Cleaning departments, stations and business parks need a compact driverless battery street sweeper for squares and footways, where ride-on machines are too wide and people walk close by. The operator runs the fleet and repairs it in its own workshop, so worn and failed items must come out with ordinary tools. This is a premium product: hours in service matter more than price.

The machine works outdoors in rain and dust. It sweeps, empties itself, charges and takes on water without staff. Its protective stops must reach performance level d (EN ISO 13849-1).

The docking post is given. A 50 A wireless charging pad, for a gap of 15 to 40 mm, stops 10 to 25 mm from the machine's left side, centred 670 mm above ground. A 22 mm self-closing water coupling meets its rear at 1,130 mm.

The maker is a mid-sized vehicle builder with machining, fabrication, finishing and assembly shops, and has suppliers for castings, forgings, plastics, rubber, electronics and drives.

| Target or limit | Value |
|---|---|
| Yearly volume | 200 |
| Length, width, height over everything | at most 2.25, 1.6, 1.8 m |
| Mass without water and litter | at most 900 kg |
| Swept width | at least 1.2 m |
| Sweeping speed | at least 4 km/h |
| Slope, fully laden | 10% |
| Steps and joints in paving | 20 mm |
| Turning circle, wall to wall | at most 3.5 m |
| Litter carried | 70 kg, at least 55 L |
| Largest common litter | drinks can, 66 mm across |
| Empties into | 240 L bin to EN 840, rim at 1,070 mm |
| Sweeping per charge | at least 3 h |
| Dust damping per fill | at least 2 h |
| Stop from full speed, dry and level | within 0.6 m |

**Design reasoning**

**What the square asks of it**

I plan for 780 kg empty. With 60 kg of water and 70 kg of litter that is 910 kg, or 8.9 kN. A 10% slope takes 890 N, and solid tyres at 3% rolling resistance take 270 N, so the drive must push 1,160 N continuously. The other hard cases are a step taken at speed, a full hopper at arm's length, and a person stepping in front.

**Three wheels, and a turn in 3.5 m**

Four wheels need a pivoting axle or suspension to keep both driven wheels down on bad paving. Two driven wheels with a free castor turn tightly, but brush drag can push the castor off line. I take two driven rear wheels and one steered front wheel. Three wheels always stand, and with ±90° of steering the machine turns about the middle of its rear axle. The bumper's corner is 1.61 m from there.

Each rear wheel has a 1 kW frameless motor and a 25:1 planetary set, good for 105 N m, or 250 at peak. On a radius of 150 mm the pair pushes 1,400 N. At peak, the four 8 mm dowels in each hub carry 250 / 0.016 / 4 = 3.9 kN each, 78 MPa in shear, even if the screws grip nothing. The two 6010 hub bearings sit only 18 mm apart, to keep the drive short. A 1 kN side push at the road therefore loads them with 150 / 0.018 = 8.3 kN. The wheel's own 3 kN, 21 mm outside the inner bearing, adds 3 × 21 / 18 = 3.5 kN to the outer one. Together that is about three quarters of its static rating, so its life is to be tested.

The front wheel trails by 50 mm. Turned at a standstill under some 40% of the laden weight, it needs about 3,600 × 0.7 × 0.05 = 126 N m. The servo gives 70 N m rated and 200 at peak through 80:1, so standing turns must be short. I estimate 2 kN m on the spindle from a 30 mm step at speed. On 50 mm of C45 that is 163 MPa before the notch at its 1 mm fillet, where fatigue must be worked out.

**Picking up a can on battery power**

Suction alone would need a duct of about 125 mm. At 30 m/s, 5 kPa and half efficiency, that is 3.7 kW, or 11 kWh in three hours. A 600 W roller broom lifts the litter instead, and two 250 W fans only draw dust through cartridge filters.

The 254 mm broom turns at 600 rpm through a 5:1 belt. Its tips move at 8 m/s, ample for a lift of 0.3 m. It carries litter up a bent wall and over its top into the hopper. Core and wall are about 90 mm apart with new bristles and 72 mm at the end of wear, so a can passes. A powered flap lifts its lip to 92 mm above the road to let the can in. The drive gives 9 N m; 100 N of bristle pressure takes 100 × 0.5 × 0.127 = 6 N m.

Two 500 mm disc brushes feed the 590 mm roller. They lean forward and outward, so their contact reaches some 45 mm inside the roller's ends. Each has a 10 N m worm gearmotor. A guessed 80 N × 0.5 × 0.25 m takes all of it, so the real torque must be measured before the motor is settled. Lifting a 10 kg brush head on its 250 mm links takes 25 N m of the 170 available. The roller's lift needs about 30 of 120 N m. A slot of 35 mm in each lifting rod lets the road raise the broom. A kerb swings a brush 70 mm inward against a spring.

**From the road to above a bin**

The hopper must load low and empty above 1,070 mm. A vertical mast would need a second motion to reach out behind the tail. Two cranked arms do both with one actuator, raising the tipping pivot to 1,434 mm, 440 mm behind the tail.

The loaded hopper weighs about 95 kg: 95 × 9.81 × 0.817 = 760 N m, or some 820 with arms and tip motor. The actuator works hardest at the top, where its lever is only 68 mm: 820 × cos 28° / 0.068 = 10.6 kN of its 15. A 150 N m worm gearmotor keeps the mouth up on the way and then tips.

The price is floor space. The rising hopper sweeps almost 0.8 m behind the tail, so the machine lifts first and then backs up to the bin. The rear radars must keep people out of that space; their field there is still to be laid out. The 80 kg battery sits 0.8 m ahead of the rear axle, and alone offsets nearly all of the 70 kg of litter up to 1 m behind it.

The tail door swings aside on a small actuator. A 10 m/s wind asks about 20 N m of its 24.

**One thick plate and thin skins**

A tube frame would need a bracket for every unit. A laser-cut 12 mm deck weighs about 120 kg, but it carries the steering head, side walls and posts directly, and its tapped holes hold nearly everything else. At 200 a year, laser-cut, bent and welded S235 needs little tooling. Shafts and drive housings are turned, mostly from C45. The hopper is stainless 304, against wet litter.

Large skins are thermoformed ABS, since injection tools of that size are hard to pay back at this volume. Small pods are moulded. The hollow front wing and the water tank are rotationally moulded. Motors, reducers, actuators, battery, fans, brushes and sensors are bought.

**Never running into anyone**

A front radar watches 800 mm beyond the bumper. From 1.34 m/s the machine runs 0.27 m in the 0.2 s of reaction. The spring-applied brakes hold 2 × 10 × 25 / 0.15 = 3,330 N, or 3.7 m/s², and stop it in another 0.245 m if the rear tyres grip. Below 0.15 m/s, where the field may be muted for docking, the sprung bumper's 25 mm stroke covers a 20 mm stop. Radars, bumper, stop buttons and the door's safety edge act through one safety relay. The bumper spans the brushes' full 1.40 m, since a bar of 1.20 m would give no cover over the outer 0.1 m on each side. Its trip at the ends is to be tested, and worn brushes sweep less close to a wall.

**Power, cables and hoses**

The 51.2 V, 173 Ah battery feeds the drives through two contactors. Separate 24 V supplies serve the logic, which stays alive in a stop, and the actuators. Cables run along both deck edges and up through grommets to one aluminium panel. Each wheel drive's four leads leave by one sealed gland. Hoses link coupling, tank, pump and two nozzles.

**Building it and taking it apart**

Weldments are coated first. Flap, roller and skirts go in next, then steering, bench-built wheel drives, brushes, filters, upper frame, hopper, electrics, battery and tank, and last the skins and the bumper.

A wheel drive drops out downward once its leads and five screws are undone. A worn roller slides out sideways through a door. Battery and tank leave through the left side door. A steel prop blocks the raised arms before anyone works beneath them.

**Check against the brief**

- Size: met, about 2.0 × 1.40 × 1.56 m of 2.25 × 1.6 × 1.8.
- Mass: not shown yet. I plan 780 kg against 900; the parts' weights must be added up.
- Swept width: met, 1.40 m with new bristles and about 1.3 m with worn ones, against 1.2.
- Speed: met, 4.8 km/h against 4.
- Slope: met on rated torque, 1,400 N against 1,160. Sweeping uphill adds up to 130 N, which still leaves 110.
- Steps: to be tested; the shock load is an estimate.
- Turning circle: met, 2 × 1.61 = 3.22 m.
- Litter: the lift carries 70 kg. The hopper holds about 69 L inside but only about 39 L up to its mouth's lower edge; the estimated 63 L heaped is to be tested.
- Can: room for 66 mm is met; pickup is to be tested.
- Bin: met on level ground, with the tipping hopper never below 1,105 mm. That leaves only 35 mm for tyre wear and the loaded arms' sag, which need a sum.
- Charge: 8.9 kWh at about 2.15 kW gives 4.1 h; to be tested.
- Damping: to be tested. Of the tank's 60 L about 50 lie between its two level switches, which last 2.1 h at the nozzles' nominal 0.4 L/min. A flow 5% higher would use up the margin; the pump's bypass must then be set lower.
- Stop: to be tested. It is 0.51 m if the tyres take the full brake force. Only the rear wheels brake, and braking unloads them; with a grip of 0.7 they slide first, and I estimate close to 0.6 m. Wet paving will lengthen it further. On a wet descent the front radar's cover is missed, as the stop may outrun its 0.8 m. Before release that protective field must reach past the longest stop measured on a wet 10% slope, both fully laden and with the hopper empty, when the braked wheels carry a smaller share of the weight; the machine will then halt for people farther off. The model still has the 0.8 m field.
- Docking: not shown for charging; the receiver lies 13 mm under the paint, so the gap is 23 to 38 mm, which leaves 2 mm for the panel's scatter. Its stand needs shims, which aren't in the model yet. The water coupling sits at 1,130 mm on the rear.
- Performance level d: to be validated for the whole circuit.
- Rain and dust: boxed electrics are IP67; the whole machine is to be tested.
- Volume: the processes suit 200 a year; not costed.
- Repair: ordinary tools free the items above. Wheels and hubs unbolt too, but renewing their pressed-on tyres and bearings takes a press, or spare wheels and hubs with them already fitted.

One more fault stays open. The shaft that joins the roller arms has square ends with only 0.02 mm of room in their holes, so some will need fitting by hand, spares included. Before release it needs a wider fit, with a clamp to take up the play.

design.py (build123d, millimetres) builds the pieces and their assembly, and ends with product, the parts list, where each made piece names the folder of its shop programs. Part 1 of 6:

FILE: design.py
"""Driverless battery sweeper: a tricycle with two disc brushes, a roller broom and a high-dump hopper.
x is the vehicle's left, y points rearward, z is up. Panels and weldments are built in the vehicle's frame."""
import math
from bisect import bisect
from contextlib import contextmanager
from functools import cache

from build123d import *


# ---------------------------------------------------------------- sizes: body
# Plan rows: level, half width, nose y, tail y, and how full the front is across and along.
WAIST_Y, BELT = 560, 420
SKIRT_ROWS = [(60, 507, -256, 1540, 3.2, 6.2), (160, 513, -292, 1562, 3.2, 6.2), (250, 516, -324, 1568, 3.2, 6.2),
              (340, 520, -346, 1568, 3.2, 6.2), (BELT, 532, -368, 1562, 3.2, 6.2)]
UPPER_ROWS = [(BELT, 532, -368, 1562, 3.2, 6.2), (520, 520, -360, 1566, 3.2, 5.3), (640, 513, -343, 1570, 3.1, 4.3),
              (800, 510, -297, 1568, 3, 3.2), (950, 502, -226, 1560, 2.9, 2.6), (1060, 484, -155, 1535, 2.8, 2.3),
              (1150, 458, -81, 1485, 2.8, 2.3), (1260, 390, 40, 1300, 2.8, 2.8)]
TAIL_FULLNESS = (7, 13)
BELT_LINE = [(-380, 356), (-300, 378), (-200, 400), (0, 424), (500, 463), (1000, 508), (1600, 560)]
SWOOSH_LINE = [(400, 60), (620, 113), (880, 174), (1150, 262), (1440, 370), (1600, 440)]
SWOOSH_RISE, SWOOSH_BLEND = 11, 45
SKIN, SIDE_WALL, MASK_WALL, GLAZING, SEAM = 4, 3.6, 2.9, 3, 2  # the sealant in the seams of fixed panels isn't drawn
BOND, BEAD = 1.3, 2  # the gap that the adhesive fills, and how thick it is laid
NOSE_SEAM_Y = -15  # runs on straight up across the pillar
SILL_Z, ARCH_Z, CHIN_Z, EAVE_Z = 87, 241, 153, 1235
CHIN_LINE = [(600, ARCH_Z, 0), (355, ARCH_Z, 90), (235, CHIN_Z + 5, 170), (0, CHIN_Z, 0)]
EYE_X, EYE_Y, EYE_Z, EYE_D, EYE_DISH = 364, -230, 513, 84, 80
BAND_Z, BAND_DEPTH = (452, 590), 26
SCOOP_Z, SCOOP_X, SCOOP_DEPTH = (400, 448), 300, 8
GUSSET_X, GUSSET_Z, GUSSET_W, GUSSET_H = 300, 895, 34, 22
MASK_LEAN, MASK_FOOT = 38, (-186, 682)
HATCH_LEAN, HATCH_FOOT = 26, (-272, 705)
MASK_LINE = [(0, 613, 0), (230, 615, 520), (378, 628, 110), (420, 690, 0)]
HATCH_LINE = [(0, 630, 0), (170, 631, 900), (294, 634, 65), (327, 820, 520), (292, 1012, 85), (150, 1040, 900), (0, 1040, 0)]
SERVICE_LINE = [(280, 670, 55), (306, 820, 400), (278, 992, 80)]  # the opening behind the hatch
HATCH_STUDS, STUD_HOLE = [(side * x, z) for x, z in ((200, 652), (120, 1012)) for side in (1, -1)], 14
DISPLAY_LINE = [(0, 774, 0), (266, 764, 28), (266, 908, 34), (130, 919, 1500), (0, 919, 0)]
DISPLAY_AT, DISPLAY_LEAN, DISPLAY_PANE = (0, -268, 847), 22, (550, 196)
DOOR_LINE = [(NOSE_SEAM_Y + SEAM / 2, ARCH_Z, 0), (NOSE_SEAM_Y + SEAM / 2, 690, 0), (2, 690, 0), (185, 1020, 500), (420, 1150, 500), (1040, 1200, 70),
             (1118, 620, 2500), (1025, 150, 600), (1025, SILL_Z, 0), (495, SILL_Z, 230), (185, ARCH_Z, 200)]
DOOR_BASE, DOOR_NORMAL = 518.2, (1, 0.008, 0.067)  # three lands on its inner rim lie in this plane
LOCKS = [(61, 489), (282, 995)]
TAIL_X, TAIL_DOOR_Z, EDGE_Z = 385, (120, 1090), (130, 170)
# Roof and front wing
WING_REAR_Y, WING_WALL = 205, 5
WING_PLAN = [(0, -182, 0), (190, -182, 300), (362, -8, 45), (548, -312, 40), (632, -222, 36), (436, WING_REAR_Y, 20)]
WING_UNDER_Z, ARM_UNDER_Z, BROW_Z, WING_TIP_Z, WING_CREST_Z = 1146, 1170, 1069, 1217, 1298
BROW_WINDOW, BROW_WINDOW_Z, BROW_FRONT_Y, BROW_LIP = (306, 86), 1148, -188, (8, 5)
BROW_CAMERA = (45, 1210)
ROOF_X, ROOF_TAIL_Y = 414, 1368
ROOF_CROWN = [(150, 54), (300, 82), (560, 117), (900, 102), (1200, 76), (1450, 56)]
MAST_Y, MAST_Z, LIDAR_Z, LIDAR_D, LIDAR_H = 648, 1464, 1480, 96, 82
ANTENNA_Y, ANTENNA_Z = 307, 1352
MAST_LINE = [(0, 1330), (119, 1330), (118, 1357), (79, 1368, 42), (61, MAST_Z, 5), (0, MAST_Z)]
LIDAR_POST_D, LIDAR_POST_WALL, POST_HOLE = 28, 5, 36
LIDAR_PCD, SOCKET_L, SOCKET_SCREWS = 76, 70, (15, 50)
PLINTH_LINE = [(0, 1285), (108, 1285), (83, 1328, 40), (78, ANTENNA_Z, 5), (0, ANTENNA_Z)]
MAST_WALL, BEZEL_WALL, BEZEL_DRAFT, GLUE = 3.5, 4, 0.75, 0.1
POD_AT, POD_SWEEP, POD_SLOPE, POD_EYE_D, POD_WALL, POD_DRAFT = (559, -220, 1141), 45, 30, 50, 3, 3
POD_STEPS = [(58, -24, -70, -100), (31, -52, -125, -190)]  # wedge and keel: half width, bottom, heel and back
# Sections of the side pod and of the rear wing: x, front and rear y, low and high z.
SIDE_POD_ROWS = [(370, 470, 640, 1138, 1268), (483, 505, 590, 1205, 1287), (526, 520, 568, 1229, 1257)]
SIDE_POD_PULL = 12  # its mould opens uphill
WING_CAP_FOOT = [(1352, 1247), (1366, 1238), (1378, 1215), (1414, 1196)]
REAR_WING_ROWS = [(300, 1332, 1440, 1030, 1274), (598, 1338, 1385, 1183, 1242)]
CAMERA_D, CUP_D, CUP_FLOOR_Y, BEZEL_BACK_Y = 16, (68, 60), -141, -132
LAMP_LENS, LAMP_PITCH = (34, 17), 50  # an upright lens between two screws
# Holes for cables, locks and controls
POD_HOLE, WING_HOLE_Z, FLANK_HOLES, LOCK_D = (480, -140), 1225, [(560, 1215), (1375, 1170)], 16
CONTROLS_X, CONTROLS_Z, CONTROL_D = {"Filler": -210, "Rear camera": 0, "Beacon": 210, "Reset button": 280}, 1130, 22
BUTTON_HOLE, BUTTON_SINK, EDGE_HOLE = 32, 8, (-340, 150)

# ---------------------------------------------------------------- sizes: running gear
WHEEL_D, WHEEL_W, RIM_D, TRACK = 300, 100, 216, 850
AXLE_Z, FRONT_Y, WHEELBASE, TRAIL = WHEEL_D / 2, 15, 1050, 50
AXLE_Y, STEER_Y = FRONT_Y + WHEELBASE, FRONT_Y - TRAIL
WHEEL_PCD = 100  # 4 x M12
# Wheel drive, along its axis from the cheek's outer face
DRIVE_D, DRIVE_FLANGE_D, DRIVE_PCD, CASE_PCD, STATOR_D, BRAKE_PCD, HUB_PCD, WHEEL_RATIO = 146, 190, 172, 135, 125, 85, 32, 25
CAP_END, SHIELD_AT, MOTOR_AT, WALL_AT, REDUCER_AT, CARRIER_AT, HUB_AT, RIM_AT = -62, -22, -12, 31, 41, 77, 122, 136
CAP_BORE, CAP_STEP, LEAD_R = 118, CAP_END + 5, 53  # the brake cap, and where the motor's lead passes the end shield
CAP_RING, CAP_REBATE, CAP_FLAT = (120, 2), 1.5, 70  # its O-ring is squeezed by a quarter; its gland seals on a flat
GLAND_D, GLAND_AT, GLAND_RISE, GLAND_INSERT = 25, (CAP_STEP + SHIELD_AT) / 2, 22.5, (9, 26)  # M25 x 1.5 to EN 60423; it looks forward and up
GLAND_WAYS = {"motor": (8, -3.5, 0), "release": (5, 1.5, 6.7), "encoder": (4, -1, -6.8), "brake": (4, 4, -6.1)}  # each lead's size and place
WAVE_GAP, WAVE_T = 2, 0.4  # the wave washer behind the rotor's floating bearing
HUB_SPACER, HUB_FLOAT = 2, 0.1  # between the wheel bearings' inner rings, and the outer rings' end play
SPIGOT_D, PILOT_D = 120, 18  # they centre the ring gear and the planet carrier
# The reducer's own holes place its dowels. Their beds in housing and hub leave room for its pitch error, which retaining compound fills
CASE_BED_D, CASE_BED_L, HUB_BED_D, HUB_BED_L = 6.2, 16, 8.1, 18
CLOCK_HOLE_D, CLOCK_HOLE_L = 6.4, 4  # the bearing carrier takes no torque: the dowels only clock it, and it shuts them in
# Steering head
FORK_T, CROWN_T, FORK_GAP, FORK_TOP, STEER_PCD, SPINDLE_PCD = 10, 15, 112, 330, 120, 84
CONE_Z, SPINDLE_SPACER, SPINDLE_SHIM, SPINDLE_COVE = (360, 422), 8, 0.5, 1  # the lower and upper taper bearing, and what sets them
GEAR_MODULE, GEAR_TEETH, PINION_TEETH, GEAR_Z, GEAR_W, BACKLASH = 2, 72, 18, 446, 20, 0.15
GEAR_HUB, GEAR_KEY, PINION_KEY = (42, 6), (30, 8, 18.3), (14, 5, 9.3)  # bore, and width and reach of the keyway to DIN 6885
SERVO_Y, SERVO_Z, SERVO_PCD, BRIDGE_X = STEER_Y - GEAR_MODULE * (GEAR_TEETH + PINION_TEETH) / 2, 482, 70, 95

# ---------------------------------------------------------------- sizes: chassis and frame
PLATE, DECK_T, DECK_Z, CHEEK_OUT, BULKHEAD_T = 8, 12, 424, 318, 8
END_GAP = 1.5  # between weldments that turn on each other: a bush's flange of 1, and play for the welder
UNDER_DECK, CHEEK_X = DECK_Z - DECK_T, CHEEK_OUT - DECK_T
DECK_X, DECK_Y, NOTCH_Y, BULKHEAD_Y = 490, (-290, 1425), 1014, 741
AIR_WINDOW, MOUTH = ((-200, 200), (780, 945)), ((-231, 231), (280, 386))
SHROUD_LINE, SHROUD_T = [(409, 128), (409, 262), (468, 356), (560, 396), (BULKHEAD_Y - BULKHEAD_T, MOUTH[1][1])], 4
FUNNEL_Y, FUNNEL_Z, TOW_HOLE = 640, 325, (1365, 368)
CABLE_HOLES, CHEEK_HOLE = [(400, 860), (-400, 860), (190, 45), (-190, 45)], (900, 320)
TUBE, TUBE_WALL, SILL_Y = 40, 5, (220, 1300)
POST_X, POST_Y, TAIL_POST = 345, (300, 1160), (-435, 1361)
FOOT_PITCH, FOOT_Z, RAIL_Z, WAIST_Z, BEAM_Y = 76, DECK_Z + PLATE, 1170, 1050, 540
RAIL_Y, DUMP_RAIL_Y, LATCH_Y = (WING_REAR_Y + 6, 1375), (POST_Y[1] + TUBE / 2, 1450), 1400
WING_SCREWS = [(side * x, z) for x, z in ((230, 1205), (230, 1250), (80, 1250)) for side in (-1, 1)]
PANEL_Y, PANEL_T, PANEL_Z = POST_Y[0] - TUBE / 2, 8, (716, 1140)
PANEL_SCREWS = [(side * POST_X, z) for side in (-1, 1) for z in (735, 775, 1080, 1120)]
CHEEK_Z, SKIRT_Y, SKIRT_Z, SIDE_SPOTS, STRIP_X, RUBBER = 55, 570, 68, (-150, -95, 95, 150), (-240, -80, 80, 240), 5

# ---------------------------------------------------------------- sizes: sweeping
BRUSH_AT, BRUSH_LEAN, BRUSH_D, CAP_D = (448, 12, 51), (3, 2), 500, 256
BRUSH_FOOT, BRUSH_PCD = 192, 56  # gearmotor
HANGER_X, LINK_Y, LINK_Z, LINK_PIN_Y, GALLOWS_Z = 380, (55, 305), (280, 345), 130, 630
LINK_R, JOURNAL_D, LINK_BOSS_D, LINK_BOSS_L = 20, 16, 26, 36  # two bushes in each boss take a kerb's 33 N m at 7 MPa
LINK_X = HANGER_X + PLATE + 1
CARRIER_X = LINK_X + PLATE + 1
BRUSH_RANGE, BRUSH_TOUCH = (-10, 20), 8  # new bristles meet the floor; they work bent by 15, which leaves 35 of travel for wear
FLOAT, CAP_RIM_R = 35, 6  # the slot in a broom actuator's eye lets the road lift the broom
# A kerb swings a brush inward about a post, against a spring
SWING_POST_D, SWING_BOSS_D, SWING_BOSS_Z, SWING = 30, 48, (295, 403), 12
SWING_AT, SPRING_AT = (HANGER_X + PLATE + SWING_BOSS_D / 2, 352), (262, 388)
SPRING_D, SPRING_WIRE, SPRING_COILS, SPRING_L, SPRING_FREE = 24, 3.5, 11, 80, 95
ROLLER_D, ROLLER_L, CORE_D, ROLLER_PIN_X = 254, 590, 127, 289
ROLLER_PIVOT, ROLLER_ARM, ROLLER_DROOP, TAB_T = (350, 255), 250, 21, 6
ROLLER_RANGE, ROLLER_TOUCH = (-18, 5.2), -9.7  # new bristles meet the floor; they work bent by 4, which leaves 25 of travel for wear
BROOM_ARCH, BROOM_DOOR_Z, BROOM_DOOR_SCREWS = (440, 704, 300), 45, [(722, 165), (722, 195)]  # front, rear and top
ROLLER_EYE_R, SKIRT_NOTCH = 38, ((-75, 20), (-12, 30))
ARM_X, ROLLER_PCD, ROLLER_EAR, ROLLER_ANCHOR = CHEEK_OUT + 2, 60, (230, 78), (850, 372)
BELT_X, BELT_W, BELT_PITCH, PULLEY_TEETH, ROLLER_MOTOR_U, ROLLER_MOTOR_PCD = 335, 15, 5, (15, 75), -94, 80  # HTD 920-5M
GUARD_X, GUARD_POSTS, GUARD_R = 358, (60, 160), (26, 68)
SQUARE, FLAT, SMALL_FLAT = 15, 8, 5  # a shaft's square end, and how far a flat lies from the axis on 20 and on 12
SQUARE_HOLE, LEVELLER_T, LEVELLER_SCREWS, LEVELLER_TRAVEL = SQUARE + 0.02, 10, (70, 110), 6  # the slots move the broom's end by 7 each way
FLAP_PIVOT, FLAP_Y, FLAP_X, FLAP_PIN, FLAP_ANCHOR, FLAP_LUG_X = (372, 148), 392, CHEEK_X - END_GAP, (334, 108), (250, 388), -200
FLAP_STRIP_Z, FLAP_T, FLAP_SWING = 112, 6, 80  # the open lip is 92 above the road; a can or bottle is 66 across

# ---------------------------------------------------------------- sizes: hopper, filters, water
HOPPER_X, HOPPER_T, FOAM = 250, 3, (16, 12)  # the seals close gaps of 11 and 8
HOPPER_LINE = [(752, 404), (752, 260), (842, 110), (1265, 110), (1265, 404)]  # 63 litres, heaped behind the sill
HOPPER_MIDDLE, LID_OPENING_Y = (1020, 262), 960
DUMP_PIVOT, DUMP_ARM, DUMP_LEAN, DUMP_SHAFT_D, DUMP_X = (1290, WAIST_Z), 817, 17, 45, HOPPER_X + PLATE + END_GAP
DUMP_SWING = 135  # the tipped hopper stays above 1100, clear of a 240 litre bin to EN 840
LEVER, LEVER_ANGLE, LIFT_X, LIFT_ANCHOR = 180, 197, 215, (600, WAIST_Z)
KNEE, KNEE_ANGLE, CRANK, CRANK_ANGLE, TIP_PCD, BOSS_D = 320, 217, 95, 68, 100, 32
PROP_L, PROP_Y, PROP_PITCH, PROP_SWING = 167, 930, 120, 130  # the raised arms sink back to this angle, onto the prop
LEVER_HUB_R, HEEL_R, HEEL_REACH = 38, 12, 96
FILTER_X, FILTER_Y, FILTER_Z, FILTER_T, FAN_X, FAN_PCD = 280, (715, 955), 760, 3, 150, 204
FILTER_SCREWS_X, LID_SCREWS_X, FILTER_L = (-240, 0, 240), (-264, -88, 88, 264), 220
FILTER_D, FILTER_RIM_D, SHAKER_LEAD = 170, 194, (0, 742)
TANK_X, TANK_Y, TANK_H, TANK_WALL, STRAP_Y, FILLER_X = 300, (450, 678), 540, 5, (500, 628), -200  # 60 litres
FLUTE_X, FLUTE_W, FLUTE_DEPTH, FLUTE_RIM_R = (-120, 0, 120), 30, 50, 10
STRAP_SEAT_W, STRAP_SEAT_LEAN, STRAP_SEAT_RIM_R = 36, 20, 6
STRAP_PAD = (18, 12)  # free and squeezed; the pads take up the moulding's scatter
BATTERY, BATTERY_Y, BATTERY_SCREWS = (550, 320, 260), 270, (290, 140)
DISPLAY_STAND_Y, STAND_T, DISPLAY_BACK, RADAR_Z = -228, 5, 66, 530
REAR_RADAR, RELEASE_AT = (410, 1415, 358), (-420, 960)
RECEIVER, RECEIVER_AT, RECEIVER_LEAN = (230, 170, 60), (502, 1280, 670), 4  # its face lies 13 under the paint; the station's pad docks 10 to 25 off
RECEIVER_PITCH, RECEIVER_FOOT_X = 80, 405
NOZZLE_AT, VENT_X, FULL_X, DRAIN_AT = (330, -120), 120, -130, (410, 760)

# ---------------------------------------------------------------- sizes: bumper, hinges, brackets
BUMPER_D, BUMPER_WALL, BUMPER_X, BUMPER_Y, BUMPER_Z, BUMPER_R, BUMPER_ARM_X = 25, 4, 687.5, (-401, -271), 333, 60, 160  # it spans both side brushes
BUMPER_SWITCH_Y, BUMPER_ARM_T, BUMPER_TOP = -240, 10, BUMPER_Z + BUMPER_D / 2
BUMPER_STROKE = 25  # from the creep of 0.15 m/s: 2 to trip, 15 in the 0.1 s that relay and brakes take, 3 of braking
BUMPER_PIN_Y, BUMPER_PIN_D, BUMPER_SLOT, BUMPER_NECK, TONGUE_L = -272, 12, 4, 24, 100  # the bar swivels on both slides
BUMPER_WASHER_T, BUMPER_PLAY, BUMPER_WINDOW = 1.5, 0.5, (48, 23)
HINGE_REACH, HINGE_Z, HINGE_R, HINGE_T, STAY_W, DOOR_SWING = 139, (444, 790), (94, 117), 8, 28, 80
HINGE_SCREWS = [(-13, -170), (-13, -700)]  # two brackets on each arm carry a door
TAIL_EAR, TAIL_ANCHOR, ANCHOR_T, EAR_HOLE, STILE_D = (45, 208), (-385, 1228), 12, 10, 20
LATCH_DROP, BOLT_STROKE, SOLENOID_L, BUFFER_H = 4, 15, 63, 16  # the tail door's free end hangs clear of the latch plates
LATCH_Z = [z - LATCH_DROP for z in HINGE_Z]
LOCK_DEPTH, CAM_REACH, CAM_T = 10, 92, 4
BRACKET_T, BRACKET_W, BRACKET_FOOT = 3, 40, 44
OUTRIGGER_Y, OUTRIGGER_Z = -45, 860
BOARD, BOARD_HOLES, BOARD_AT = (160, 100, 2.4), (150, 90), (170, 1060)
CASE, CASE_HOLES, GLAND_Z = (190, 128, 62), (202, 90), 38

# Boxed units: length, width, height, grams, and what is ordered. Each is sealed to IP67, and has two ears for M5 screws.
UNITS = {"Computer": (240, 160, 65, 3800, "fanless navigation computer 200 TOPS, 24 V 90 W, with 8 GMSL2 camera ports that give 12 V 6 W each"),
         "Network switch": (120, 70, 35, 350, "Ethernet switch, 8 PoE+ ports to IEEE 802.3at that give 60 W in all, 24 V 75 W"),
         "Navigation unit": (110, 80, 35, 400, "GNSS and inertial unit with 5G modem, 24 V 10 W"),
         "Safety relay": (140, 70, 90, 650, "configurable safety relay 24 V, 12 two-channel inputs with muting, speed monitor for two encoders, "
                                            "feedback loop, monitored reset, 6 two-channel STO outputs, 6 contacts 6 A"),
         "Actuator driver": (200, 110, 45, 1200, "DC motor driver, 12 fused channels, 24 V 25 A each, CAN, two-channel STO"),
         "Logic converter": (150, 80, 45, 900, "DC converter 48 V to 24 V 20 A"),
         "Motor driver": (160, 100, 45, 1300, "brushless motor driver 48 V, 80 A peak, CAN, two-channel STO"),
         "Power converter": (200, 110, 60, 2200, "DC converter 48 V to 24 V 60 A"),
         "Contactor": (70, 60, 70, 600, "main contactor 250 A with precharge and mirror contact, 24 V coil"),
         "Main fuse": (90, 36, 36, 200, "fuse holder with 160 A fuse"),
         "Logic fuse": (60, 30, 32, 60, "fuse holder with 15 A fuse, 80 V DC"),
         "Charge fuse": (70, 36, 36, 150, "fuse holder with 63 A fuse, 80 V DC"),
         "Fuse block": (100, 40, 35, 150, "blade fuse block 32 V, with fuses of 10 A, 7.5 A, 5 A and 3 A"),
         "Distribution block": (110, 50, 40, 450, "fused distribution block 250 A, both poles"),
         "Isolator": (70, 70, 75, 400, "battery isolator switch 275 A"),
         "Charge socket": (80, 40, 35, 180, "touch-proof charging socket 58 V 50 A with cap and pilot contact"),
         "Water valve": (50, 40, 60, 350, "solenoid water valve G1/4 with strainer, normally shut, 24 V 8 W"),
         "Water pump": (170, 80, 85, 1700, "diaphragm pump 24 V 40 W, 4 L/min, with bypass set to 3 bar"),
         "Shaker": (110, 56, 70, 1600, "vibration motor 24 V 30 W"),
         "Radar": (90, 90, 22, 300, "safety radar 60 GHz that detects persons, PL d, protective and warning field with two safe outputs each, 0.1 s, 24 V 5 W"),
         "Display": (500, 140, 18, 1500, "LED matrix display 24 V 30 W")}
PANEL_FRONT = [("Computer", -165, 1040), ("Network switch", -230, 895), ("Navigation unit", -50, 895), ("Safety relay", 170, 930),
               ("Actuator driver", -180, 775), ("Logic converter", 170, 785), ("Fuse block", 170, 865)]
PANEL_BACK = [*(("Motor driver", x, z) for x in (-205, 205) for z in (1075, 955)), ("Power converter", -185, 815),
              ("Contactor", 0, 1085), ("Contactor", 0, 1005), ("Distribution block", 0, 930), ("Isolator", 210, 840), ("Main fuse", -185, 736),
              ("Logic fuse", 130, 745), ("Charge fuse", 250, 755)]
PANEL_HOLES = [(30, 830), (30, 760)]
DECK_UNITS = [("Charge socket", 410, 960), ("Water pump", -405, 570), ("Water valve", -405, 415), ("Water valve", -405, 755)]


# ---------------------------------------------------------------- helpers: sculpted surfaces
def between(rows, t):
    """The values of a table of rows at t, on a smooth curve through them."""
    k = min(max(bisect([r[0] for r in rows], t) - 1, 0), len(rows) - 2)
    a, b, before, after = rows[k], rows[k + 1], rows[max(k - 1, 0)], rows[min(k + 2, len(rows) - 1)]
    h = b[0] - a[0]
    s = (t - a[0]) / h
    return [(1 + 2 * s) * (1 - s) ** 2 * a[i] + s * (1 - s) ** 2 * h * (b[i] - before[i]) / (b[0] - before[0])
            + s * s * (3 - 2 * s) * b[i] + s * s * (s - 1) * h * (after[i] - a[i]) / (after[0] - a[0]) for i in range(1, len(a))]


def ease(t):
    t = min(max(t, 0), 1)
    return t * t * (3 - 2 * t)


def steps(*marks):
    """Stations from first, step, next, step, ..., last."""
    out = []
    for a, step, b in zip(marks[::2], marks[1::2], marks[2::2]):
        count = max(round((b - a) / step), 1)
        out += [a + (b - a) * i / count for i in range(count)]
    return out + [marks[-1]]


def hull(bearing, level):
    """The body's surface at a bearing from straight ahead. Levels near the belt follow its rising crease."""
    wide, nose, tail, across, along = between(SKIRT_ROWS if level < BELT else UPPER_ROWS, level)
    s, c = math.sin(math.radians(bearing)), math.cos(math.radians(bearing))
    deep, (p, q) = (WAIST_Y - nose, (across, along)) if c > 0 else (tail - WAIST_Y, TAIL_FULLNESS)
    r = 1 / max(abs(s) / wide, abs(c) / deep)
    for _ in range(7):
        a, b = (r * abs(s) / wide) ** p, (r * abs(c) / deep) ** q
        r *= 1 - (a + b - 1) / (p * a + q * b)
    y = WAIST_Y - r * c
    share = ease((level - 60) / (BELT - 60)) if level < BELT else 1 - ease((level - BELT) / 530)
    z = level + (between(BELT_LINE, y)[0] - BELT) * share
    swoosh = SWOOSH_RISE * ease((between(SWOOSH_LINE, max(y, 400))[0] - z) / SWOOSH_BLEND + 1.2) * ease((y - 450) / 300) * ease((abs(r * s) - 400) / 90)
    return Vector(r * s + math.copysign(swoosh, s), y, z)


def nose_surface(bearing, level):
    """The body with the lamp band, its two dishes and the scoop below it."""
    x, y, z = hull(bearing, level)
    band = BAND_DEPTH * ease((BAND_Z[1] - z) / 62) * ease((z - BAND_Z[0] + 6) / 40) * ease((EYE_X + 20 - abs(x)) / 50)
    scoop = SCOOP_DEPTH * ease((SCOOP_Z[1] - z) / 30) * ease((z - SCOOP_Z[0] + 6) / 22) * ease((SCOOP_X + 20 - abs(x)) / 110)
    off = abs(x) - EYE_X
    flat = EYE_D / 2 + 7
    reach = math.hypot(off, z - EYE_Z)
    blend = EYE_DISH - flat + 16 + 40 * (min(off, 0) / max(reach, 1)) ** 2
    dish = ease(1 - (reach - flat) / blend)
    return Vector(x, (y + band + scoop) * (1 - dish) + EYE_Y * dish, z)


def mask_surface(bearing, level):
    """The body with the two gussets that run down from the brow."""
    x, y, z = hull(bearing, level)
    rise = ease((z - GUSSET_Z + 10) / 70)
    return Vector(x, y - GUSSET_H * rise * ease(1 - abs(abs(x) - GUSSET_X - 42) / GUSSET_W), z)


def roof_surface(x, y):
    edge = (abs(x) / (ROOF_X - 22 * ease((WAIST_Y - y) / 400))) ** 8 + (max(y - WAIST_Y, 0) / (ROOF_TAIL_Y - WAIST_Y)) ** 13
    return Vector(x, y, EAVE_Z + SEAM + between(ROOF_CROWN, y)[0] * (1 - 0.42 * (x / ROOF_X) ** 2) * (1 - edge))


def wing_top(x, y):
    return Vector(x, y, WING_TIP_Z + (WING_CREST_Z - WING_TIP_Z) * ease((y + 370) / 640) * math.exp(-(x / 500) ** 2))


def wing_under(x, y):
    arm = (ARM_UNDER_Z - WING_UNDER_Z) * ease((50 - y) / 100) * ease((abs(x) - 290) / 100)
    return Vector(x, y, WING_UNDER_Z + arm - (WING_UNDER_Z - BROW_Z) * ease((345 - abs(x)) / 270))


def point_on(surface, u, v, depth=0):
    """A point of the surface, sunk by depth, and the outward normal there."""
    du = 0.1 if surface in (hull, nose_surface, mask_surface) else 2
    normal = (surface(u + du, v) - surface(u - du, v)).cross(surface(u, v + 5) - surface(u, v - 5)).normalized()
    return surface(u, v) - normal * depth, normal


def on_hull(z, x=None, y=None, depth=0, rear=False):
    """The point of the body at a height and an x (on the nose, or the rear) or a y (on the left flank), and its normal."""
    bearing, level, k, goal = (90, z, 1, y) if x is None else (180 * rear, z, 0, x)
    for _ in range(30):
        p = point_on(hull, bearing, level, depth)[0]
        rate = tuple(hull(bearing + 0.1, level) - hull(bearing, level))[k] / 0.1
        bearing += max(min((goal - tuple(p)[k]) / rate, 8), -8)
        level += z - p.Z
    return point_on(hull, bearing, level, depth)


def patch(surface, us, vs, depth=0):
    return Face.make_surface_from_array_of_points([[point_on(surface, u, v, depth)[0] for u in us] for v in vs], tol=1e-12, min_deg=3)


def layer(surface, us, vs, outer, inner):
    """The solid between two depths under a sculpted surface."""
    a, b = patch(surface, us, vs, outer), patch(surface, us, vs, inner)
    rims = [Face.make_surface_from_curves(e, f) for e, f in zip(a.edges(), b.edges())]
    return Solid(Shell([a, b, *rims])).fix()


def rounded_outline(corners, plane=Plane.XY, mirrored=False):
    """A face from corners (u, v, radius); mirrored gives both halves about u = 0."""
    corners = [(*c, 0)[:3] for c in corners]
    if mirrored:
        corners = [*corners, *[(-u, v, r) for u, v, r in reversed(corners) if u]]
    edges, ends = [], []
    for before, (u, v, r), after in zip(corners[-1:] + corners, corners, corners[1:] + corners[:1]):
        at = Vector(u, v)
        a, b = (Vector(*before[:2]) - at).normalized(), (Vector(*after[:2]) - at).normalized()
        half = math.radians(a.get_angle(b)) / 2
        if half > math.pi / 2 - 1e-6:
            continue
        ends.append((at + a * r / math.tan(half), at + b * r / math.tan(half), r and at + (a + b).normalized() * (r / math.sin(half) - r)))
    for (start, end, middle), following in zip(ends, ends[1:] + ends[:1]):
        if (end - start).length > 1e-6:
            edges.append(Edge.make_three_point_arc(start, middle, end))
        if (following[0] - end).length > 1e-6:
            edges.append(Edge.make_line(end, following[0]))
    face = Face(Wire(edges))
    return plane * (face if face.normal_at().Z > 0 else -face)


def grown(face, by):
    """A flat face with its outline moved out by a distance."""
    return Face(face.outer_wire().offset_2d(by, Kind.INTERSECTION))


def through(face, reach=2000):
    """The prism of a face, to both sides."""
    way = face.normal_at() * reach
    return Solid.extrude(face.translate(-way), way * 2)


def block(x, y, z):
    """A box from three ranges."""
    return Solid.make_box(x[1] - x[0], y[1] - y[0], z[1] - z[0], Plane((x[0], y[0], z[0])))


def mirrored(part):
    with BuildPart() as other:
        add(part)
        mirror(about=Plane.YZ, mode=Mode.REPLACE)
    return other.part


# ---------------------------------------------------------------- helpers: features
BASE = (Align.CENTER, Align.CENTER, Align.MIN)
HANG = (Align.CENTER, Align.CENTER, Align.MAX)
CLEARANCE = {3: 3.4, 4: 4.5, 5: 5.5, 6: 6.6, 8: 9, 10: 11, 12: 13.5}


def polar(radius, angle, centre=(0, 0)):
    return (centre[0] + radius * math.cos(math.radians(angle)), centre[1] + radius * math.sin(math.radians(angle)))


def circle_of(count, diameter, first=0, centre=(0, 0)):
    return [polar(diameter / 2, first + 360 * i / count, centre) for i in range(count)]


def both_sides(*points):
    return [(side * x, y) for x, y in points for side in (1, -1)]


def ears(unit, x=0, y=0, upright=False):
    """Where a boxed unit's two screws stand."""
    reach = UNITS[unit][0] / 2 + 9
    return [(x, y + way * reach) if upright else (x + way * reach, y) for way in (-1, 1)]


def holes(diameter, *points):
    """Round holes in the sketch at hand."""
    with Locations(*points):
        Circle(diameter / 2, mode=Mode.SUBTRACT)


def drilled(diameter, depth, z, *points, down=True):
    """Holes along z in the part at hand, from the face at z."""
    with Locations(*[(x, y, z) for x, y in points]):
        Cylinder(diameter / 2, depth, align=HANG if down else BASE, mode=Mode.SUBTRACT)


def window(ranges, radius):
    (x0, x1), (y0, y1) = ranges
    return rounded_outline([(x0, y0, radius), (x1, y0, radius), (x1, y1, radius), (x0, y1, radius)])


def eyes(*circles):
    """The outline of a lever: a band drawn tight round circles (u, v, radius), listed counter-clockwise."""
    def tangent(a, b):
        angle = math.degrees(math.atan2(b[1] - a[1], b[0] - a[0]) - math.acos((a[2] - b[2]) / math.dist(a[:2], b[:2])))
        return angle, polar(a[2], angle, a), polar(b[2], angle, b)
    lines = [tangent(a, b) for a, b in zip(circles, circles[1:] + circles[:1])]
    edges = [Edge.make_line(start, end) for _, start, end in lines]
    for circle, before, after in zip(circles, lines[-1:] + lines, lines):
        edges.append(Edge.make_three_point_arc(before[2], polar(circle[2], before[0] + (after[0] - before[0]) % 360 / 2, circle), after[1]))
    face = Face(Wire(edges))
    return face if face.normal_at().Z > 0 else -face


def d_hole(diameter, flat, angle=0):
    """A bore with one flat, that far from its middle."""
    half = math.sqrt(diameter ** 2 / 4 - flat ** 2)
    rim = [Edge.make_line((flat, -half), (flat, half)), Edge.make_three_point_arc((flat, half), (-diameter / 2, 0), (flat, -half))]
    return Face(Wire(rim)).rotate(Axis.Z, angle)


def half_section(*corners):
    """The section of a turned piece, from corners (diameter, z, chamfer)."""
    points = []
    for before, corner, after in zip(corners[-1:] + corners, corners, corners[1:] + corners[:1]):
        at = Vector(corner[0] / 2, corner[1])
        if len(corner) > 2:
            points += [tuple(at + (Vector(other[0] / 2, other[1]) - at).normalized() * corner[2])[:2] for other in (before, after)]
        else:
            points.append((at.X, at.Y))
    return rounded_outline(points, Plane.XZ)


def folded(points, thickness, radius, plane):
    """The section of a bent sheet. The points run along one face, and the metal lies to their left."""
    points = [Vector(p) for p in points]
    ways = [(b - a).normalized() for a, b in zip(points, points[1:])]
    near, far = [], []
    for point, before, after in zip(points, ways[:1] + ways, ways + ways[-1:]):
        a, b, turn = Vector(-before.Y, before.X), Vector(-after.Y, after.X), before.cross(after).Z
        other = point + (a + b) * (thickness / (1 + a.dot(b)))
        near.append((point.X, point.Y, 0 if abs(turn) < 1e-9 else radius + thickness * (turn > 0)))
        far.append((other.X, other.Y, 0 if abs(turn) < 1e-9 else radius + thickness * (turn < 0)))
    return rounded_outline(near + far[::-1], plane)


def square_tube(length, tapped=(), bored=()):
    """Frame tube along z, with a vent. tapped: (thread, face, z) through one wall; bored: (diameter, face, z) through both."""
    with BuildPart() as tube:
        with BuildSketch():
            RectangleRounded(TUBE, TUBE, 6)
            RectangleRounded(TUBE - 2 * TUBE_WALL, TUBE - 2 * TUBE_WALL, 6 - TUBE_WALL, mode=Mode.SUBTRACT)
        extrude(amount=length)
        for diameter, face, z in [*tapped, (4, (0, -1), length / 2 + 25)]:
            with Locations(Plane((0, 0, z), z_dir=(*face, 0)).location):
                Cylinder(diameter / 2, TUBE, align=BASE, mode=Mode.SUBTRACT)
        for diameter, face, z in bored:
            with Locations(Plane((0, 0, z), z_dir=(*face, 0)).location):
                Cylinder(diameter / 2, 2 * TUBE, mode=Mode.SUBTRACT)
    return tube.part


def gear_outline(teeth):
    """Involute teeth of 20 degrees, the first one on +x."""
    pitch = GEAR_MODULE * teeth / 2
    base, root, tip = pitch * math.cos(math.radians(20)), pitch - 1.25 * GEAR_MODULE, pitch + GEAR_MODULE
    involute = lambda r: math.degrees(math.tan(math.acos(base / r)) - math.acos(base / r))
    half = lambda r: math.degrees((math.pi * GEAR_MODULE - 2 * BACKLASH) / 4 / pitch) + involute(pitch) - involute(max(r, base))
    low, edges = max(root, base), []
    for k in range(teeth):
        spot = lambda r, way, k=k: polar(r, 360 * k / teeth + way * half(r))
        for way in (-1, 1):
            edges.append(Edge.make_three_point_arc(spot(low, way), spot((low + tip) / 2, way), spot(tip, way)))
            if root < base:
                edges.append(Edge.make_line(spot(root, way), spot(low, way)))
        edges += [Edge.make_line(spot(tip, -1), spot(tip, 1)), Edge.make_line(spot(root, 1), spot(root, -1, k + 1))]
    face = Face(Wire(edges))
    return face if face.normal_at().Z > 0 else -face


# ---------------------------------------------------------------- pieces: body panels
LEVELS = steps(70, 15, 385, 12, 409, 5.5, 431, 12, 455, 22, 500, 45, 1100, 25, 1250)
NOSE_GRID = (steps(-45, 1.5, -33, 0.6, -15, 2.5, 15, 0.6, 33, 1.5, 45), steps(130, 35, 385, 12, 409, 5.5, 431, 9, 625, 20, 665, 40, 1125))
MASK_GRID = (steps(-58, 3, -37, 0.8, -18, 3, 18, 0.8, 37, 3, 58), steps(500, 35, 865, 15, 985, 30, 1230))
HATCH_GRID = (steps(-30, 3, 30), steps(580, 40, 1100))
FLANK_GRID = (steps(30, 2.5, 60, 5, 120, 2, 146, 0.8, 162), LEVELS)
DOOR_GRID = (steps(36, 2.5, 60, 5, 120, 2, 142), LEVELS)
TAIL_GRID = (steps(150, 1, 162, 3, 198, 1, 210), LEVELS)
ROOF_GRID = (steps(-430, 15, -310, 45, 310, 15, 430), steps(170, 50, 1170, 15, 1395))
WING_GRID = (steps(-660, 30, 660), steps(-340, 30, 230))
OVERLAY = (-BOND - GLAZING, -BOND)
BROW_CAMERA_SEAT = Plane((BROW_CAMERA[0], WING_PLAN[0][1], BROW_CAMERA[1]), z_dir=(0, -1, 0))


def leaning(origin, lean):
    """A plane that faces forward and leans back."""
    return Plane(origin, x_dir=(1, 0, 0), z_dir=(0, -math.cos(math.radians(lean)), math.sin(math.radians(lean))))


MASK_PLANE, HATCH_PLANE, DISPLAY_PLANE = leaning((0, *MASK_FOOT), MASK_LEAN), leaning((0, *HATCH_FOOT), HATCH_LEAN), leaning(DISPLAY_AT, DISPLAY_LEAN)


def seen_in(plane, corners):
    """Corners (x, z, radius) on the mask, as they lie in a leaning plane."""
    return [(x, plane.to_local_coords(on_hull(z, x=x, depth=OVERLAY[0])[0]).Y, r) for x, z, r in corners]


def hatch_outline():
    return rounded_outline(seen_in(HATCH_PLANE, HATCH_LINE), mirrored=True)


def display_outline():
    return rounded_outline(seen_in(HATCH_PLANE, DISPLAY_LINE), mirrored=True)


def mask_opening():
    """The hatch's outline and its seam, carried over the surface into the mask's plane."""
    def carried(point):
        for _ in range(6):
            spot, normal = on_hull(point.Z, x=point.X, depth=OVERLAY[0] / 2)
            point += HATCH_PLANE.z_dir * ((spot - point).dot(normal) / HATCH_PLANE.z_dir.dot(normal))
        return [round(v, 3) for v in MASK_PLANE.to_local_coords(point)][:2]
    rim = (HATCH_PLANE * grown(hatch_outline(), SEAM + 0.5)).edges()
    face = Face(Wire([Edge.make_three_point_arc(*(carried(edge @ t) for t in (0, 0.5, 1))) for edge in rim]))
    return face if face.normal_at().Z > 0 else -face


def brow_line(gap):
    """Where the body meets the wing's underside, from the middle outward."""
    return [on_hull(wing_under(x, 100).Z - gap - 5 * (x > GUSSET_X), x=x, depth=OVERLAY[0])[0] for x in steps(0, 52, 416)]


def nose_outline():
    top = [(x, wing_under(x, 100).Z - 25, 0) for x in (0, 90)] + [(260, 1095, 0), (600, 1095, 0)]
    return rounded_outline([*top, *CHIN_LINE], Plane.XZ, True)


def nose_openings():
    service = rounded_outline(SERVICE_LINE, Plane.XZ, True)
    with BuildSketch(Plane.XZ) as cuts:
        with Locations((-EYE_X, EYE_Z), (EYE_X, EYE_Z)):
            Circle(EYE_D / 2)
        with Locations(*both_sides((BUMPER_ARM_X, BUMPER_TOP + BUMPER_ARM_T / 2))):
            RectangleRounded(*BUMPER_WINDOW, 11)
    return [service, *cuts.sketch.faces()]


@cache
def make_nose():
    with BuildPart() as nose:
        add(layer(nose_surface, *NOSE_GRID, 0, SKIN))
        add(through(nose_outline()) & block((-600, 600), (-500, NOSE_SEAM_Y - SEAM / 2), (0, 1300)), mode=Mode.INTERSECT)
        add([through(opening) for opening in nose_openings()], mode=Mode.SUBTRACT)
        pierced(STUD_HOLE, *[on_skin(z, x=x) for x, z in HATCH_STUDS])
    return nose.part


def mask_outline():
    top = [(*tuple(MASK_PLANE.to_local_coords(p))[:2], 60) for p in brow_line(7)]
    low = seen_in(MASK_PLANE, MASK_LINE)
    return rounded_outline([*low, (500, low[-1][1] + 170), (500, top[-1][1]), *reversed(top)], mirrored=True)


@cache
def make_mask():
    """Drawn as it lies on its forming tool; its flanks end in the leaning plane."""
    with BuildPart() as mask:
        add(MASK_PLANE.to_local_coords(layer(mask_surface, *MASK_GRID, -BOND - MASK_WALL, -BOND)))
        extrude(mask_outline(), amount=400, mode=Mode.INTERSECT)
        add(through(mask_opening()), mode=Mode.SUBTRACT)
    return mask.part


@cache
def make_face_panel():
    with BuildPart() as panel:
        add(HATCH_PLANE.to_local_coords(layer(hull, *HATCH_GRID, *OVERLAY)))
        extrude(hatch_outline(), amount=200, mode=Mode.INTERSECT)
        add(through(display_outline()), mode=Mode.SUBTRACT)
    return panel.part


@cache
def make_display_window():
    with BuildPart() as pane:
        add(layer(hull, *HATCH_GRID, 0, GLAZING))
        with Locations(DISPLAY_PLANE.location):
            Box(*DISPLAY_PANE, 400, mode=Mode.INTERSECT)
    return pane.part


def door_plane(side=1):
    normal = Vector(side * DOOR_NORMAL[0], *DOOR_NORMAL[1:])
    return Plane((side * DOOR_BASE, 0, 0), x_dir=Vector(0, 0, 1).cross(normal), z_dir=normal)


def door_outline():
    """The door as it lies in its own plane."""
    return rounded_outline([(*tuple(door_plane().to_local_coords(Vector(on_hull(z, y=y)[0].X, y, z)))[:2], r) for y, z, r in DOOR_LINE])


def pierced(diameter, *planes):
    """Holes square to a wall of the part at hand."""
    with Locations(*[plane.location for plane in planes]):
        Cylinder(diameter / 2, 24, mode=Mode.SUBTRACT)


def on_skin(z, **where):
    """The tangent plane of the body; its y runs uphill."""
    point, normal = on_hull(z, **where)
    return Plane(point, x_dir=Vector(0, 0, 1).cross(normal), z_dir=normal)

@cache
def make_left_door():
    with BuildPart() as door:
        add(door_plane().to_local_coords(layer(hull, *DOOR_GRID, 0, SKIN)))
        extrude(door_outline(), amount=200, mode=Mode.INTERSECT)
        pierced(LOCK_D + 0.2, *[Plane(door_plane().location.inverse() * on_skin(z, y=y).location) for y, z in LOCKS])
    return door.part


def make_right_door():
    return mirrored(make_left_door())


def side_outline():
    """The pillar, the rail over the door and the rear quarter."""
    front = NOSE_SEAM_Y + SEAM / 2
    frame = rounded_outline([(front, 600), (900, 600), (900, SILL_Z), (1420, SILL_Z, 200), (1620, 150), (1620, EAVE_Z), (WING_REAR_Y + SEAM, EAVE_Z),
                             (WING_REAR_Y + SEAM, WING_UNDER_Z - SEAM, 9), (front, WING_UNDER_Z - SEAM)], Plane.YZ)
    return (frame - grown(rounded_outline(DOOR_LINE, Plane.YZ), SEAM)).faces().sort_by(SortBy.AREA)[-1]


@cache
def make_left_side():
    with BuildPart() as side:
        add(layer(hull, *FLANK_GRID, 0, SIDE_WALL))
        add(Solid.extrude(side_outline().translate((TAIL_X + SEAM / 2, 0, 0)), (300, 0, 0)), mode=Mode.INTERSECT)
        pierced(12, *[on_skin(z, y=y) for y, z in FLANK_HOLES])
    return side.part


def make_right_side():
    return mirrored(make_left_side())


def tail_panel(low, high):
    with BuildPart() as panel:
        add(layer(hull, *TAIL_GRID, 0, SKIN))
        add(block((SEAM / 2 - TAIL_X, TAIL_X - SEAM / 2), (1000, 1700), (low, high)), mode=Mode.INTERSECT)
    return panel.part


@cache
def make_tail_door():
    with BuildPart() as door:
        add(tail_panel(*TAIL_DOOR_Z))
        pierced(8, on_skin(EDGE_HOLE[1], x=EDGE_HOLE[0], rear=True))
    return door.part


@cache
def make_tail_header():
    with BuildPart() as header:
        add(tail_panel(TAIL_DOOR_Z[1] + 2 * SEAM, EAVE_Z))
        pierced(CONTROL_D + 0.3, *[on_skin(CONTROLS_Z, x=x, rear=True) for x in CONTROLS_X.values()])
        pierced(BUTTON_HOLE, *[on_skin(CONTROLS_Z, x=x, rear=True) for x in (POST_X, -POST_X)])
    return header.part


@cache
def make_roof():
    with BuildPart() as roof:
        add(layer(roof_surface, *ROOF_GRID, 0, SKIN))
        add(block((-500, 500), (WING_REAR_Y + SEAM, 1500), (EAVE_Z + SEAM, 1400)), mode=Mode.INTERSECT)
        pierced(24, Plane(roof_surface(0, ANTENNA_Y)))
        pierced(POST_HOLE, Plane(roof_surface(0, MAST_Y)))
    return roof.part


@cache
def wing_body(wall):
    """The front wing with its brow, less a wall all round."""
    with BuildPart() as wing:
        plan = rounded_outline(WING_PLAN, Plane.XY.offset(1000), True)
        extrude(grown(plan, -wall) if wall else plan, amount=400, dir=(0, 0, 1))
        add(Solid.extrude(patch(wing_top, *WING_GRID, wall), (0, 0, 300)), mode=Mode.SUBTRACT)
        add(Solid.extrude(patch(wing_under, *WING_GRID, -wall), (0, 0, -300)), mode=Mode.SUBTRACT)
        under, top = wing.faces().filter_by(GeomType.BSPLINE).sort_by(Axis.Z)
        fillet(top.edges(), 12 - wall)
        fillet(wing.faces().filter_by(GeomType.BSPLINE).sort_by(SortBy.AREA)[-2:].sort_by(Axis.Z)[0].edges(), 8 - wall)
    return wing.part


def brow_outline():
    with BuildSketch(Plane.XZ.offset(120)) as oval:
        with Locations((0, BROW_WINDOW_Z)):
            SlotOverall(*BROW_WINDOW)
    return oval.sketch.face()


@cache
def make_wing():
    with BuildPart() as wing:
        add(wing_body(0))
        add(wing_body(WING_WALL), mode=Mode.SUBTRACT)
        extrude(brow_outline(), amount=100, mode=Mode.SUBTRACT)
        pierced(CAMERA_D, BROW_CAMERA_SEAT)
        pierced(6, *[Plane((x, WING_REAR_Y, z), z_dir=(0, 1, 0)) for x, z in WING_SCREWS])
        pierced(24, Plane((0, WING_REAR_Y, WING_HOLE_Z), z_dir=(0, 1, 0)))
        pierced(14, *[Plane((x, y, ARM_UNDER_Z)) for x, y in both_sides(POD_HOLE)])
    return wing.part


# ---------------------------------------------------------------- pieces: moulded pods, mast and trim
POD_PLANE = Plane(POD_AT, x_dir=(math.sin(math.radians(POD_SWEEP)), -math.cos(math.radians(POD_SWEEP)), 0), z_dir=(0, 0, 1))
POD_SIDE = Plane(POD_AT, x_dir=POD_PLANE.x_dir, z_dir=-POD_PLANE.y_dir)
POD_END = Plane(POD_AT, x_dir=POD_PLANE.y_dir, z_dir=POD_PLANE.x_dir)
POD_FACE = POD_PLANE.location * Rot(0, 180 - POD_SLOPE, 0)  # z looks out of the window
POD_TOP = ARM_UNDER_Z - GLUE


def pod_body(wall):
    """A wedge under the wing's tip, with a keel behind it."""
    rise, draft = math.tan(math.radians(POD_SLOPE)), math.tan(math.radians(POD_DRAFT))
    top, drop = POD_TOP - POD_AT[2], wall / math.cos(math.radians(POD_SLOPE))
    with BuildPart() as pod:
        for half, low, heel, back in POD_STEPS:
            side = [((top - drop) / rise, top), ((low + wall - drop) / rise, low + wall), (heel + wall / 2, low + wall, 14 - wall), (back + 1.25 * wall, top)]
            end = [(half - wall - 90 * draft, top - 90), (half - wall + draft, top + 1)]
            add(through(rounded_outline(side, POD_SIDE), 99) & through(rounded_outline(end, POD_END, True), 300))
        plan = rounded_outline(WING_PLAN, Plane.XY, True)
        loft([grown(plan, -7 - wall - depth * draft).translate((0, 0, POD_TOP - depth)) for depth in (-1, 90)], ruled=True, mode=Mode.INTERSECT)
    return pod.part


@cache
def make_left_pod():
    with BuildPart() as pod:
        add(pod_body(0))
        add(pod_body(POD_WALL), mode=Mode.SUBTRACT)
        pierced(POD_EYE_D, Plane(POD_FACE))
    return pod.part


def make_right_pod():
    return mirrored(make_left_pod())


def behind(surface, us, vs, pull):
    """All that lies behind a sculpted surface, seen against the pull of a mould, with room for the adhesive."""
    return Solid.extrude(patch(surface, us, vs, -GLUE), Vector(pull) * -400)


def tip_of(rows):
    x, front, rear, low, high = rows[-1]
    return Plane((x, (front + rear) / 2, (low + high) / 2), z_dir=(1, 0, 0))


def fin_body(rows, wall):
    stations = [*(row[0] for row in rows[:-1]), rows[-1][0] - wall]
    with BuildPart() as fin:
        loft([Plane.YZ.offset(x) * window(((front + wall, rear - wall), (low + 1.2 * wall, high - 1.2 * wall)), 8 - wall)
              for x, (_, front, rear, low, high) in zip(stations, rows)], ruled=True)
    return fin.part


def side_pod_seat():
    pull = Vector(1, 0, 0).rotate(Axis.Y, -SIDE_POD_PULL)
    return [behind(hull, steps(70, 4, 110), steps(1080, 20, 1240), pull), behind(roof_surface, steps(264, 15, ROOF_X), steps(420, 50, 720), pull)]


def rear_wing_seat():
    return [behind(hull, steps(140, 2, 146, 0.8, 166), steps(980, 20, 1260), (1, 0, 0)).translate((0, 0, GLUE)),
            behind(roof_surface, steps(264, 15, ROOF_X), steps(1290, 10, 1370), (1, 0, 0))]


def shoulder_fin(rows, seat):
    """A hollow fin on the body's shoulder, with a camera in its tip."""
    with BuildPart() as fin:
        add(fin_body(rows, 0))
        for part in (fin_body(rows, POD_WALL), *seat):
            add(part, mode=Mode.SUBTRACT)
        pierced(CAMERA_D, tip_of(rows))
    return fin.part


@cache
def make_left_side_pod():
    return shoulder_fin(SIDE_POD_ROWS, side_pod_seat())


def make_right_side_pod():
    return mirrored(make_left_side_pod())


@cache
def make_left_rear_wing():
    return shoulder_fin(REAR_WING_ROWS, rear_wing_seat())


def make_right_rear_wing():
    return mirrored(make_left_rear_wing())


@cache
def make_wing_cap():
    """Closes a rear wing's inner end, above the tail's shoulder."""
    _, front, rear, _, high = REAR_WING_ROWS[0]
    with BuildPart() as cap:
        extrude(rounded_outline([(front, 1259), *WING_CAP_FOOT, (rear, 1182), (rear, high, 8), (front, high, 8)], Plane.YZ), amount=POD_WALL)
    return cap.part


def turned_shell(y, corners, wall):
    """A turned shape on the roof, from corners (radius, z, fillet), less a wall."""
    section = rounded_outline(corners, mirrored=True)
    half = (grown(section, -wall) if wall else section) & Face(Wire.make_polygon([(0, 0), (200, 0), (200, 1600), (0, 1600)]))
    with BuildPart() as shape:
        revolve(Plane((0, y, 0), (1, 0, 0), (0, -1, 0)) * half.face(), Axis((0, y, 0), (0, 0, 1)))
    return shape.part


def under_roof(y):
    return behind(roof_surface, steps(-160, 40, 160), steps(y - 160, 40, y + 160), (0, 0, 1))


def roof_fitting(y, corners):
    with BuildPart() as fitting:
        add(turned_shell(y, corners, 0))
        add([turned_shell(y, corners, MAST_WALL), under_roof(y)], mode=Mode.SUBTRACT)
    return fitting.part


ANTENNA_SCREWS = both_sides((30, ANTENNA_Y))


@cache
def make_mast():
    with BuildPart() as mast:
        add(roof_fitting(MAST_Y, MAST_LINE))
        drilled(POST_HOLE, MAST_WALL, MAST_Z, (0, MAST_Y))
    return mast.part


@cache
def make_antenna_plinth():
    with BuildPart() as plinth:
        add(roof_fitting(ANTENNA_Y, PLINTH_LINE))
        drilled(CLEARANCE[5], MAST_WALL, ANTENNA_Z, *ANTENNA_SCREWS)
        drilled(16, MAST_WALL, ANTENNA_Z, (0, ANTENNA_Y))
    return plinth.part


BEZEL_DEPTH, PANE, STEREO_SCREWS = BEZEL_BACK_Y - BROW_FRONT_Y, (BROW_WINDOW[0] - 5.6, BROW_WINDOW[1] - 5.6), both_sides((60, 0))


def bezel_body(*levels):
    """Oval steps (inset, depth) from the bezel's mouth down, with their draft."""
    with BuildPart() as body:
        for inset, depth in levels:
            with BuildSketch(Plane.XY.offset(BEZEL_DEPTH)):
                SlotOverall(BROW_WINDOW[0] - 2 * inset, BROW_WINDOW[1] - 2 * inset)
            extrude(amount=-depth, taper=BEZEL_DRAFT)
    return body.part


def bezel_room():
    return bezel_body((BEZEL_WALL, BEZEL_DEPTH - BEZEL_WALL), (2.5, GLAZING + 0.5))


def bezel_lip():
    """The rounded rim that stands round the brow's window."""
    wide, high = BROW_LIP
    with BuildPart() as lip:
        with BuildSketch(Plane.XY.offset(BEZEL_DEPTH - high)):
            SlotOverall(BROW_WINDOW[0] + 2 * wide, BROW_WINDOW[1] + 2 * wide)
        extrude(amount=high, taper=BEZEL_DRAFT)
        fillet(lip.edges().group_by(Axis.Z)[-1], high - 1)
        add(bezel_room(), mode=Mode.SUBTRACT)
    return lip.part


@cache
def make_brow_bezel():
    """Built on its floor, with z looking forward."""
    with BuildPart() as bezel:
        add([bezel_body((0, BEZEL_DEPTH)), bezel_lip()])
        add(bezel_room(), mode=Mode.SUBTRACT)
        drilled(CLEARANCE[5], BEZEL_WALL, BEZEL_WALL, *STEREO_SCREWS)
        drilled(18, BEZEL_WALL, BEZEL_WALL, (0, 0))
    return bezel.part


@cache
def make_brow_window():
    with BuildPart() as pane:
        with BuildSketch():
            SlotOverall(*PANE)
        extrude(amount=GLAZING)
    return pane.part


CUP_DEPTH, CUP_FLANGE, LAMP_SCREWS = CUP_FLOOR_Y - EYE_Y, -SKIN - 1.5, circle_of(2, LAMP_PITCH, 90)


def cup_body():
    back = CUP_FLANGE - POD_WALL
    return turned((0, CUP_FLANGE), (EYE_D + 9, CUP_FLANGE), (EYE_D + 8.8, back), (CUP_D[0] + 6, back), (CUP_D[1] + 6, -CUP_DEPTH - POD_WALL, 2), (0, -CUP_DEPTH - POD_WALL))


def cup_room():
    with BuildPart() as room:
        add(turned((0, CUP_FLANGE), (CUP_D[0] + 4, CUP_FLANGE), (CUP_D[0], CUP_FLANGE - 2), (CUP_D[1], -CUP_DEPTH, 1), (0, -CUP_DEPTH)))
        with BuildSketch(Plane.XY.offset(-CUP_DEPTH)):
            SlotOverall(LAMP_LENS[0] + 0.6, LAMP_LENS[1] + 0.6, rotation=90)
        extrude(amount=-POD_WALL, taper=1)
    return room.part


@cache
def make_lamp_cup():
    """Built about the nose's opening, with z looking forward."""
    with BuildPart() as cup:
        add(cup_body())
        add(cup_room(), mode=Mode.SUBTRACT)
        drilled(CLEARANCE[3], POD_WALL, -CUP_DEPTH, *LAMP_SCREWS)
    return cup.part

# ---------------------------------------------------------------- pieces: chassis and upper frame
FOOT_SCREWS = [*both_sides(*((POST_X, y + way * FOOT_PITCH / 2) for y in POST_Y for way in (-1, 1))), *circle_of(2, FOOT_PITCH, 0, TAIL_POST)]
STRAP_SCREWS = both_sides(*((TANK_X + 36, y) for y in STRAP_Y))
FILTER_FEET = [(x, y) for x in FILTER_SCREWS_X for y in (FILTER_Y[0] - 17, FILTER_Y[1] + 17)]
BATTERY_FEET = both_sides(*((BATTERY_SCREWS[0], BATTERY_Y + way * BATTERY_SCREWS[1]) for way in (-1, 1)))
BUMPER_SCREWS = both_sides(*((BUMPER_ARM_X, BUMPER_SWITCH_Y + way * 20) for way in (-1, 1)))
STAND_SCREWS = both_sides((60, DISPLAY_STAND_Y - 26))
RECEIVER_FEET = circle_of(2, RECEIVER_PITCH, 90, (RECEIVER_FOOT_X, RECEIVER_AT[1]))
NOSE_SEAT, QUARTER_SEAT = (430, -60), (445, 1195)
RAIL_SEATS, ROOF_SEATS, HEADER_SEATS, OUTRIGGER_SEATS = (360, 1230), (470, 1120), (150, 270), (-20, 100)
ROLLER_AT = polar(ROLLER_ARM, -ROLLER_DROOP, ROLLER_PIVOT)
DRIVE_SCREWS, RELEASE_SCREWS = circle_of(8, DRIVE_PCD)[:5], circle_of(2, 88, 90)


def swing_window(side):
    """The opening in which a brush hanger swings; its two edges are the stops."""
    outer, lean = HANGER_X + PLATE, math.radians(SWING)
    inner = lambda y: SWING_AT[0] - (SWING_AT[0] - HANGER_X) / math.cos(lean) - (SWING_AT[1] - y) * math.tan(lean)
    corners = [(outer, 240), (inner(240), 240), (inner(100), 100), (446, 100), (446, 162), (outer, 162)]
    return rounded_outline([(side * x, y, 5) for x, y in corners])


@cache
def make_deck():
    with BuildPart() as deck:
        with BuildSketch(Plane.XY.offset(UNDER_DECK)):
            add(rounded_outline([(0, DECK_Y[0]), (230, DECK_Y[0], 60), (DECK_X, -60, 60), (DECK_X, DECK_Y[1], 20), (CHEEK_X, DECK_Y[1], 4),
                                 (CHEEK_X, NOTCH_Y, 20), (0, NOTCH_Y)], mirrored=True))
            add(window(AIR_WINDOW, 20), mode=Mode.SUBTRACT)
            holes(90.4, (0, STEER_Y))
            add([swing_window(side) for side in (1, -1)], mode=Mode.SUBTRACT)
            holes(SWING_POST_D + 0.4, *both_sides(SWING_AT))
            holes(50, *CABLE_HOLES)
            holes(CLEARANCE[12], *circle_of(4, STEER_PCD, 45, (0, STEER_Y)))
            holes(12, *both_sides(NOZZLE_AT))
            holes(16, DRAIN_AT)
            holes(CLEARANCE[8], *BUMPER_SCREWS)
            holes(8, *FOOT_SCREWS, *BATTERY_FEET, *STRAP_SCREWS, *STAND_SCREWS, *RECEIVER_FEET, *both_sides((BRIDGE_X, SERVO_Y)))
            holes(6, *FILTER_FEET, *[(RELEASE_AT[0] + x, RELEASE_AT[1] + y) for x, y in RELEASE_SCREWS])
            holes(5, *[p for unit, x, y in DECK_UNITS for p in ears(unit, x, y, True)], *both_sides(NOSE_SEAT, QUARTER_SEAT))
        extrude(amount=DECK_T)
    return deck.part


def arch(inset, foot):
    front, rear, top = BROOM_ARCH
    return [(front + inset, foot), (front + inset, top - inset, 110 - inset), (rear - inset, top - inset, 110 - inset), (rear - inset, foot)]
